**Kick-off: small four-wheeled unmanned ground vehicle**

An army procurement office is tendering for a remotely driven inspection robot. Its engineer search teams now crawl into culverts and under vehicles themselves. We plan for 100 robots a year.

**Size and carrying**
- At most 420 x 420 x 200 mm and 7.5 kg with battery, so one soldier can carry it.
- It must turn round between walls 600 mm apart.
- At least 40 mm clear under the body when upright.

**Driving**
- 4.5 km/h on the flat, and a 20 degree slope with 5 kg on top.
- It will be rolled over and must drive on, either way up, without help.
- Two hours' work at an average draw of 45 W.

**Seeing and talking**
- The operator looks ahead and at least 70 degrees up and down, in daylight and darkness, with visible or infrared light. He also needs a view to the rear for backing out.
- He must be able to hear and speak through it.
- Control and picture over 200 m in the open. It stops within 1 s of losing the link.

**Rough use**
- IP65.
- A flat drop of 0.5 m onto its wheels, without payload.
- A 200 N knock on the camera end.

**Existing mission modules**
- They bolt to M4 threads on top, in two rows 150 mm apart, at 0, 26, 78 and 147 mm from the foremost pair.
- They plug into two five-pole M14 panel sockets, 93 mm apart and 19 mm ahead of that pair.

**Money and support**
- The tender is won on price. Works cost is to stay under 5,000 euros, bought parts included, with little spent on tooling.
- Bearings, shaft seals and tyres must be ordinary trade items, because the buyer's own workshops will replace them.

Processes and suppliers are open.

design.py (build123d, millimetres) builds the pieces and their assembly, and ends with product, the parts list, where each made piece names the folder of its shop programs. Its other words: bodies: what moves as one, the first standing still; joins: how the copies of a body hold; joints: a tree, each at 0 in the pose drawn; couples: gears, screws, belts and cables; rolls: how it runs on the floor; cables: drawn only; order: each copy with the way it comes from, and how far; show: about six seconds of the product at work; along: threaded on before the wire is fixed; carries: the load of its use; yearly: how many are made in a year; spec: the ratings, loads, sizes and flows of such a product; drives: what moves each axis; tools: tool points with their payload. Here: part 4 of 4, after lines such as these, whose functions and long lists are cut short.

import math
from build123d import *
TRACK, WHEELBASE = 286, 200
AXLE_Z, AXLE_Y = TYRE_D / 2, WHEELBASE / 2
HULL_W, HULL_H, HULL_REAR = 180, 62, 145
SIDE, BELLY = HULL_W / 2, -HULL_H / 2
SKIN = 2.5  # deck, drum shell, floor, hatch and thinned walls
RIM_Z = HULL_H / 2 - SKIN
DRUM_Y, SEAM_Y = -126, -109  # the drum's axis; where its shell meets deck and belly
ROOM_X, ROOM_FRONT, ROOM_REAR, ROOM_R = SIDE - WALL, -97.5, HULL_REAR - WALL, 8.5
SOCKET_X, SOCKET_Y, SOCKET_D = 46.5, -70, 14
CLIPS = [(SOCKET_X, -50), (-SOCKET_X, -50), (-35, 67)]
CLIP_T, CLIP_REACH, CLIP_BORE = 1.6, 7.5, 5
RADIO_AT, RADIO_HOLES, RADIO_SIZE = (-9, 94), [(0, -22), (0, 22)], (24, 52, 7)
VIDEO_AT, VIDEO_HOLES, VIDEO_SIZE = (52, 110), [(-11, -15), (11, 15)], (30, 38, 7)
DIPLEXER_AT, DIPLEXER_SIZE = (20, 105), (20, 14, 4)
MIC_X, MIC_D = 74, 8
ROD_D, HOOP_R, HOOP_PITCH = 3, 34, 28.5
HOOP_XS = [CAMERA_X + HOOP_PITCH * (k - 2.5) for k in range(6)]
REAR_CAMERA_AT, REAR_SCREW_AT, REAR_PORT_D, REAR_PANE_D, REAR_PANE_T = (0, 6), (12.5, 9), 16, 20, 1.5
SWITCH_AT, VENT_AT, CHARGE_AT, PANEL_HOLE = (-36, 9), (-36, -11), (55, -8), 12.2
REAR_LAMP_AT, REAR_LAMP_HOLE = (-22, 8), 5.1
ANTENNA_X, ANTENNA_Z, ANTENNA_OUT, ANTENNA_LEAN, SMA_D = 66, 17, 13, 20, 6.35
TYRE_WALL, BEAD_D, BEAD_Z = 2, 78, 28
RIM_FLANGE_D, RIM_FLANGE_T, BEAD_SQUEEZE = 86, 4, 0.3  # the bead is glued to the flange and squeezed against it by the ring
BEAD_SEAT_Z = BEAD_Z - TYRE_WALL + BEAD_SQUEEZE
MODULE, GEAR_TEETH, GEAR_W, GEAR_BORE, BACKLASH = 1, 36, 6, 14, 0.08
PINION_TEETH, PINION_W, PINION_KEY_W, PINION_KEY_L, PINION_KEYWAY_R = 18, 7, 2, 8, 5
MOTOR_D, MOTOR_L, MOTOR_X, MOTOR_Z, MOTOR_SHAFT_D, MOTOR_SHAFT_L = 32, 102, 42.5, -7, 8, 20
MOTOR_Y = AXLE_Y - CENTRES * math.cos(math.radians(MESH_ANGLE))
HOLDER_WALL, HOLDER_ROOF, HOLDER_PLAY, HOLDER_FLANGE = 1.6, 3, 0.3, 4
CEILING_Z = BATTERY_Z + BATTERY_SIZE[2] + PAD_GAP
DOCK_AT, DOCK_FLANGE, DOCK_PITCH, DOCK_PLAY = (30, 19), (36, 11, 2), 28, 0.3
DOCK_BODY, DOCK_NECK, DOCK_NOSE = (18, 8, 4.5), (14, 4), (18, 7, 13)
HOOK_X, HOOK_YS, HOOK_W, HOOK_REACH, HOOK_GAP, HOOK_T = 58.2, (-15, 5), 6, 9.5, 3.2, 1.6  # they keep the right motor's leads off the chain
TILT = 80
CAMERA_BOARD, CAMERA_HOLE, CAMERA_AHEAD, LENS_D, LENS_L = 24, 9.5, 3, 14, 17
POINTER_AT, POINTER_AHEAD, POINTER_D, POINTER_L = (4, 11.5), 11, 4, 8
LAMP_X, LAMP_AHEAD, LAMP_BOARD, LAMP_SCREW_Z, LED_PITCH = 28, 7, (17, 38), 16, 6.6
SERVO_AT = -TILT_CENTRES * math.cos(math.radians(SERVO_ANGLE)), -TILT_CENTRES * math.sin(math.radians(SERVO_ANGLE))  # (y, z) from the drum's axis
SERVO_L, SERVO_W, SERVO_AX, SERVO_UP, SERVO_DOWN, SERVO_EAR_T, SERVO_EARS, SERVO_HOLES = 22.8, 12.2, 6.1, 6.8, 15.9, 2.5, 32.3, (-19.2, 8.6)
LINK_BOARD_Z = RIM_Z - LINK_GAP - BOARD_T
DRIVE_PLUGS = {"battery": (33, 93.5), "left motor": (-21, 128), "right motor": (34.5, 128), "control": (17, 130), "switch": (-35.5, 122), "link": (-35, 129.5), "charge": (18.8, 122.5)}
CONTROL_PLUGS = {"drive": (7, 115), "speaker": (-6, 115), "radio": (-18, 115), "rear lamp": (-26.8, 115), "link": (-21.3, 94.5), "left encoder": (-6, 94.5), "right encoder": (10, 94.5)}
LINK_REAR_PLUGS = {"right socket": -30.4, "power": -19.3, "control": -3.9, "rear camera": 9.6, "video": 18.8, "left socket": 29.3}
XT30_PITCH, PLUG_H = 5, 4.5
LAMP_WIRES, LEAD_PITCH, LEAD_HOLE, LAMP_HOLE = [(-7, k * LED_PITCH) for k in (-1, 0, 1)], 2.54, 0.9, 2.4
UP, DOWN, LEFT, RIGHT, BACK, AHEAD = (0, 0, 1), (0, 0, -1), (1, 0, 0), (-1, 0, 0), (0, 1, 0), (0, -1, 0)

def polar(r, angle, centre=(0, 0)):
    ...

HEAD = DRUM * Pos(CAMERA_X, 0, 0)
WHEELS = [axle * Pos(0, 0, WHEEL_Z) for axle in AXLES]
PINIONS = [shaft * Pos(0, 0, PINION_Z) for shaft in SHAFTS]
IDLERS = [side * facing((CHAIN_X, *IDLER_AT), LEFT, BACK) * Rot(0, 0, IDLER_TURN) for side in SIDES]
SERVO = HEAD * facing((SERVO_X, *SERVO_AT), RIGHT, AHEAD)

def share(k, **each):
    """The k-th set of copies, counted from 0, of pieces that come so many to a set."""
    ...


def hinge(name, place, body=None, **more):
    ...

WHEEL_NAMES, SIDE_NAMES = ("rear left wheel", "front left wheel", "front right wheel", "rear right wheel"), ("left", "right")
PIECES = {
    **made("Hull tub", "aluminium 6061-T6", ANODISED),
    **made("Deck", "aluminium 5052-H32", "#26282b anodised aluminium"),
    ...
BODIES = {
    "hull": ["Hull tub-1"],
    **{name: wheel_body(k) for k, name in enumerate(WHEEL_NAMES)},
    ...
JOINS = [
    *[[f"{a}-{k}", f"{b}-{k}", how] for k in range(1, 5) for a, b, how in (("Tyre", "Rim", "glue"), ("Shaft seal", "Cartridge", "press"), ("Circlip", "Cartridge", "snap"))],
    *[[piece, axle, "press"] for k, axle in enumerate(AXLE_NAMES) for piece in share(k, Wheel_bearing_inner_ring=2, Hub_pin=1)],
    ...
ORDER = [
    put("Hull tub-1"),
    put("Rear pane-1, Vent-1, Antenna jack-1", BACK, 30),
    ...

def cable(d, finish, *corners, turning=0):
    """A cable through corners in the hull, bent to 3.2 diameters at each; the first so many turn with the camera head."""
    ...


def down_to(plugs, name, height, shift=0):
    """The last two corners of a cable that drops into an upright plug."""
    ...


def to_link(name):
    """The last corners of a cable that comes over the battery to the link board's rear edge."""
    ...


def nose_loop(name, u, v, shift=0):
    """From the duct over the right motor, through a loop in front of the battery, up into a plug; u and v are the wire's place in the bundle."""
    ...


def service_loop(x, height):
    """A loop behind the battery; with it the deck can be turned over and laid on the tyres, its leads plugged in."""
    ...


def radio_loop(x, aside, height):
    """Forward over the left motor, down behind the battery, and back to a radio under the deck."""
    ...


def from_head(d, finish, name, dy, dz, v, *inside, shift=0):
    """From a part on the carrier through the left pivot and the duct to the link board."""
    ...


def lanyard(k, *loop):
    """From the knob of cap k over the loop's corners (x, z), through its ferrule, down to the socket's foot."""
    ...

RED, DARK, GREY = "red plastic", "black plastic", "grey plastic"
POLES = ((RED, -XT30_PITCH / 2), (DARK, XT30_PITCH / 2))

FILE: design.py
CORES, LAMP_WIRE_X = ((DARK, -1), (RED, 0), ("#d8641e plastic", 1)), LAMP_X + LAMP_WIRES[0][0]
ROOF_Z, CLIP_Z, CLIP_X = 25, RIM_Z - CLIP_BORE / 2 - 1.05, CLIPS[2][0] + CLIP_REACH
LINK_PLUG_Z, DUCT_AT, COAX_Z = LINK_BOARD_Z - PLUG_H / 2, (54.5, 13), 14

LOOP_YS, LOOP_Z, LANE_XS, LANE_Z = (48, 31.5), -10, (HOOK_X - 5, HOOK_X - 1.3), CEILING_Z + HOLDER_ROOF + 1.6
LEAD_Y, LEAD_Z = polar(MOTOR_D / 2 - 2, 45, (0, MOTOR_Z))  # where the leads leave a motor's end cap

# Supply rails
#   14.4 V, 20 A fuse: pack's blades -> dock's forks -> battery pair (2.5 mm2) -> drive board; the main switch works the transistor that cuts it.
#   16.8 V, 2 A from the outside charger: charging socket -> charge lead -> 3 A fuse and diode on the drive board -> pack; the bare socket is dead.
#   14.4 V, 8 A peak each: one MOSFET bridge (30 A) with a shunt for each motor -> motor pair (1 mm2); the bridges short the windings to brake,
#     and whenever the rail passes 17.4 V. Their gates have 15 V zeners, and all parts on the rail stand the 29 V of its surge clamp.
#   14.4 V, 3 A fuse: drive board -> power lead -> link board; there 0.2 A fuse -> lamps, 0.5 A fuse -> video transmitter, switch and 1.1 A fuse -> sockets.
#   5 V, 2 A: converter on the drive board -> flat cable -> control board, encoders, radio, amplifier.
#   5 V, 2 A: converter on the link board -> servo, and through a 0.5 A fuse cameras and pointer.
#   3.3 V, 1 mA: from that rail through an RC filter and a linear regulator -> the microphone's bias, filtered again, and its preamplifier.
#   3.3 V, 0.1 A: regulator on the control board, for the processor and the tilt sensor.
# Drivers and inputs
#   Encoders: timer inputs of the control board, one lead each. Speaker: LM386 on the control board. Control radio (868 MHz): its serial port.
#   Rear lamp: the control board's 5 V through a transistor and 100 ohm, which gives 19 mA.
#   Servo pulse, lamps, pointer, camera choice and module switch: control board -> control lead -> link board, which has their transistors and plugs.
# Module sockets: one RS-485 bus from a fault-protected transceiver on the link board, with a TVS array at each socket's plug.
#   Latching plugs of the nose's leads: JST GH for microphone (2 pins) and camera (3), Molex Pico-Clasp for pointer (2), lamps (3) and servo (4).
#   Cameras, and microphone (screened lead, 40 dB preamplifier): link board -> video lead -> transmitter (2.4 GHz).
#   Each radio has a coaxial lead to the diplexer, and that one to the antenna.
CABLES = [
    *[cable(3, colour, (DOCK_AT[0] + x, DOCK_AT[1] + DOCK_BODY[1] / 2, LANE_Z), (DOCK_AT[0] + x, 32, LANE_Z), (DRIVE_PLUGS["battery"][0] + x, 48, 13), *down_to(DRIVE_PLUGS, "battery", 13, x)) for colour, x in POLES],
    *[cable(1.2, colour, (CHARGE_AT[0] + x / 2, HULL_REAR - 11, CHARGE_AT[1]), (CHARGE_AT[0] + x / 2, 124 - x / 2, CHARGE_AT[1]), (43, 123 - x / 2, -4), *down_to(DRIVE_PLUGS, "charge", -4 + x / 3, x / 2)) for colour, x in POLES],
    *[cable(2.2, colour, (x / 2 - 53.8, MOTOR_Y + LEAD_Y, LEAD_Z), (x / 2 - 53.8, 95, 17), *down_to(DRIVE_PLUGS, "left motor", 17, x)) for colour, x in POLES],
    *[cable(2.2, colour, (53.8 + x / 2, LEAD_Y - MOTOR_Y, LEAD_Z), (LANE_XS[0] + x / 2, -33, LANE_Z), (LANE_XS[0] + x / 2, 32, LANE_Z), (35 + x, 70, 18), *down_to(DRIVE_PLUGS, "right motor", 18, x)) for colour, x in POLES],
    cable(2.4, GREY, (-57.7, MOTOR_Y + LEAD_Y, LEAD_Z), (-57.7, 89, 21), *down_to(CONTROL_PLUGS, "left encoder", 18)),
    cable(2.4, GREY, (57.7, LEAD_Y - MOTOR_Y, LEAD_Z), (LANE_XS[1], -33, LANE_Z), (LANE_XS[1], 40, LANE_Z), (26, 82, 21), *down_to(CONTROL_PLUGS, "right encoder", 17)),
    *[cable(1, colour, (SWITCH_AT[0] + x, HULL_REAR - 22, SWITCH_AT[1]), down_to(DRIVE_PLUGS, "switch", 0, x / 4)[1]) for colour, x in POLES],
    cable(1, GREY, *down_to(DRIVE_PLUGS, "control", 13)[::-1], (DRIVE_PLUGS["control"][0], CONTROL_PLUGS["drive"][1], 13), *down_to(CONTROL_PLUGS, "drive", 13)),
    cable(2.4, RED, *down_to(DRIVE_PLUGS, "link", -5)[::-1], (-48, 126, 4), (-48, 122, 20), (-36, 85, 20), *service_loop(LINK_REAR_PLUGS["power"], 17), *to_link("power")),
    cable(2.4, GREY, *down_to(CONTROL_PLUGS, "link", 15)[::-1], *service_loop(LINK_REAR_PLUGS["control"], 15), *to_link("control")),
    cable(2, GREY, *down_to(CONTROL_PLUGS, "radio", 12)[::-1], (-30, 104, 12), *radio_loop(-30, 16, 12), (-14, 84, 12), (-14, 84, RIM_Z - RADIO_SIZE[2])),
    *[cable(1, colour, (27.5, HULL_REAR - SKIN - 5, 2 + x / 3), (27.5, 121, 2 + x / 3), (20, 120, 9 + x / 3), *down_to(CONTROL_PLUGS, "speaker", 9 + x / 3, x / 4)) for colour, x in POLES],
    *[cable(0.8, colour, (REAR_LAMP_AT[0], HULL_REAR - SKIN - 3.6, REAR_LAMP_AT[1] + x / 2), *down_to(CONTROL_PLUGS, "rear lamp", REAR_LAMP_AT[1] + x / 2, x / 4)) for colour, x in POLES],
    cable(2, DARK, (0, 122, REAR_CAMERA_AT[1]), (0, 108, REAR_CAMERA_AT[1]), (5, 98, 17), *service_loop(LINK_REAR_PLUGS["rear camera"], 17), *to_link("rear camera")),
    cable(2.2, DARK, (VIDEO_AT[0] - VIDEO_SIZE[0] / 2, 125, CLIP_Z), (CLIP_X, 125, CLIP_Z), (CLIP_X, 52, CLIP_Z), (LINK_REAR_PLUGS["video"], 0, ROOF_Z + 1.5), *to_link("video")),
    cable(1.2, DARK, (ANTENNA_X, ROOM_REAR - 3, ANTENNA_Z), (ANTENNA_X, 125, ANTENNA_Z), (39.5, 125, COAX_Z), *radio_loop(39.5, -14, COAX_Z), (28, 100, COAX_Z), (28, 100, RIM_Z - DIPLEXER_SIZE[2])),
    *[
        cable(1.2, DARK, *[(x, DIPLEXER_AT[1], RIM_Z - DIPLEXER_SIZE[2] / 2) for x in (DIPLEXER_AT[0] + s * DIPLEXER_SIZE[0] / 2, at[0] - s * size[0] / 2)])
        for s, at, size in ((1, VIDEO_AT, VIDEO_SIZE), (-1, RADIO_AT, RADIO_SIZE))
    ],
    *[
        cable(2, GREY, (s * SOCKET_X, SOCKET_Y, 20.5), (s * SOCKET_X, SOCKET_Y, 13.5), (s * 50, -58.5, 13.5), (s * (SOCKET_X + CLIP_REACH), -58, CLIP_Z), (s * (SOCKET_X + CLIP_REACH), to_link(name)[0][1], CLIP_Z), *to_link(name))
        for s, name in ((1, "left socket"), (-1, "right socket"))
    ],
    *[cable(0.8, colour, (70, k - 124, SERVO_AT[1] + SERVO_W / 2), (70, k - 124, 13 + k), (DUCT_AT[0] + 2.5, k - 121, 13 + k), *nose_loop("servo", 2.5, k, k)) for colour, k in CORES],
    cable(1.2, GREY, (MIC_X, DRUM_Y + BELLY + 6, 0), (MIC_X, -143, 0), (MIC_X, -132, 16), (DUCT_AT[0] - 2.7, -120, 16), *nose_loop("microphone", -2.7, 1)),
    from_head(1.6, DARK, "camera", 0, -1.4, -1.4, (LENS_D / 2, -0.7, -1.4)),
    *[from_head(0.7, colour, "left lamp", -1.4, 0.7 * k, 0.7 * k, *[(LAMP_WIRE_X, y, k * LED_PITCH) for y in (-LAMP_AHEAD, -2)], shift=k) for colour, k in CORES],
    *[from_head(0.7, colour, "right lamp", 1.4, 0.7 * k, 0.7 * k, *[(-LAMP_WIRE_X, y, k * LED_PITCH) for y in (-LAMP_AHEAD, -3)], (-LAMP_WIRE_X, 2.5, 0.7 * k), (15, 2.5, 0.7 * k), shift=k) for colour, k in CORES],
    *[from_head(0.8, colour, "pointer", x / 5, 1.5, 0.8, (POINTER_AT[0] + x / 5, POINTER_L - POINTER_AHEAD - 1, 12.7), (POINTER_AT[0] + x / 5, 3, 12.7), (10, 3 + x / 5, 2), shift=x / 4) for colour, x in POLES],
    lanyard(0, (-45, 51)),
    lanyard(1, (52, 50.5), (48, 54)),
]

LOADS = [  # the clutch slipping at the top of its scatter, a knock on the guard, and a wheel's share of a drop, square and on one flange
    {"joint": WHEEL_NAMES[0], "newton_metres": 5.6},
    {"on": "Guard hoop-3", "newtons": 200, "way": BACK, "at": [HOOP_XS[2], DRUM_Y - HOOP_R, AXLE_Z]},
    {"on": "Rim-2", "newtons": 900, "way": UP, "at": [TRACK / 2, -AXLE_Y, AXLE_Z - BEAD_D / 2]},
    {"on": "Rim-1", "newtons": 900, "way": UP, "at": [TRACK / 2 + BEAD_SEAT_Z - RIM_FLANGE_T / 2, AXLE_Y, AXLE_Z - RIM_FLANGE_D / 2]},
]

product = {
    "name": "Four-wheeled inspection robot",
    "yearly": 100,
    "pieces": PIECES,
    "bodies": BODIES,
    "joins": JOINS,
    "joints": [
        *[hinge(name, place) for name, place in zip(WHEEL_NAMES, WHEELS)],
        *[hinge(f"{side} pinion", place) for side, place in zip(SIDE_NAMES, PINIONS)],
        *[hinge(f"{side} idler", place) for side, place in zip(SIDE_NAMES, IDLERS)],
        hinge("camera tilt", HEAD, "camera head", range=[-TILT, TILT]),
        hinge("servo output", SERVO),
    ],
    "couples": [
        *[{"follows": f"{side} pinion", "drive": WHEEL_NAMES[2 * k], "ratio": -GEAR_TEETH / PINION_TEETH, "between": share(k, Pinion=1, Clutch_gear=1)} for k, side in enumerate(SIDE_NAMES)],
        *[{"follows": WHEEL_NAMES[2 * k + 1], "drive": WHEEL_NAMES[2 * k], "between": share(k, Sprocket=2)[::-1], "belt": f"Chain-{k + 1}"} for k in range(2)],
        *[{"follows": f"{side} idler", "drive": WHEEL_NAMES[2 * k], "between": [f"Idler roller-{k + 1}", f"Sprocket-{2 * k + 1}"], "belt": f"Chain-{k + 1}", "crossed": True} for k, side in enumerate(SIDE_NAMES)],
        {"follows": "servo output", "drive": "camera tilt", "ratio": -1, "between": ["Servo output-1", "Tilt gear-1"]},
    ],
    "drives": [
        *[{"joint": WHEEL_NAMES[2 * k], "by": share(k, Drive_motor=1, Motor_shaft=1), "rated": 2.6, "peak": 4, "speed": 936} for k in range(2)],
        {"joint": "camera tilt", "by": ["Tilt servo-1", "Servo output-1"], "rated": 0.11, "peak": 0.33, "speed": 120},
    ],
    "rolls": {"along": AHEAD, "wheels": [[name, f"Tyre-{k + 1}"] for k, name in enumerate(WHEEL_NAMES)]},
    "tools": [{"on": "Deck-1", "at": [0, 20, AXLE_Z + HULL_H / 2], "payload_kg": 5}],
    "carries": [{"on": ["Deck-1"], "newtons": 50}],
    "cables": CABLES,
    "order": ORDER,
    "show": [
        {"move": {"roll": 450}, "seconds": 2},
        {"light": True, "seconds": 0.5},
        {"move": {"camera tilt": -TILT}, "seconds": 1},
        {"move": {"camera tilt": 45}, "seconds": 1.2},
        {"move": {"camera tilt": 0, "roll": 0}, "seconds": 2},
    ],
    "spec": {"size": [419, 372, 172], "grams": 6250, "volts": 14.4, "watts": 45, "ip": 65, "run_hours": 2, "loads": LOADS},
}
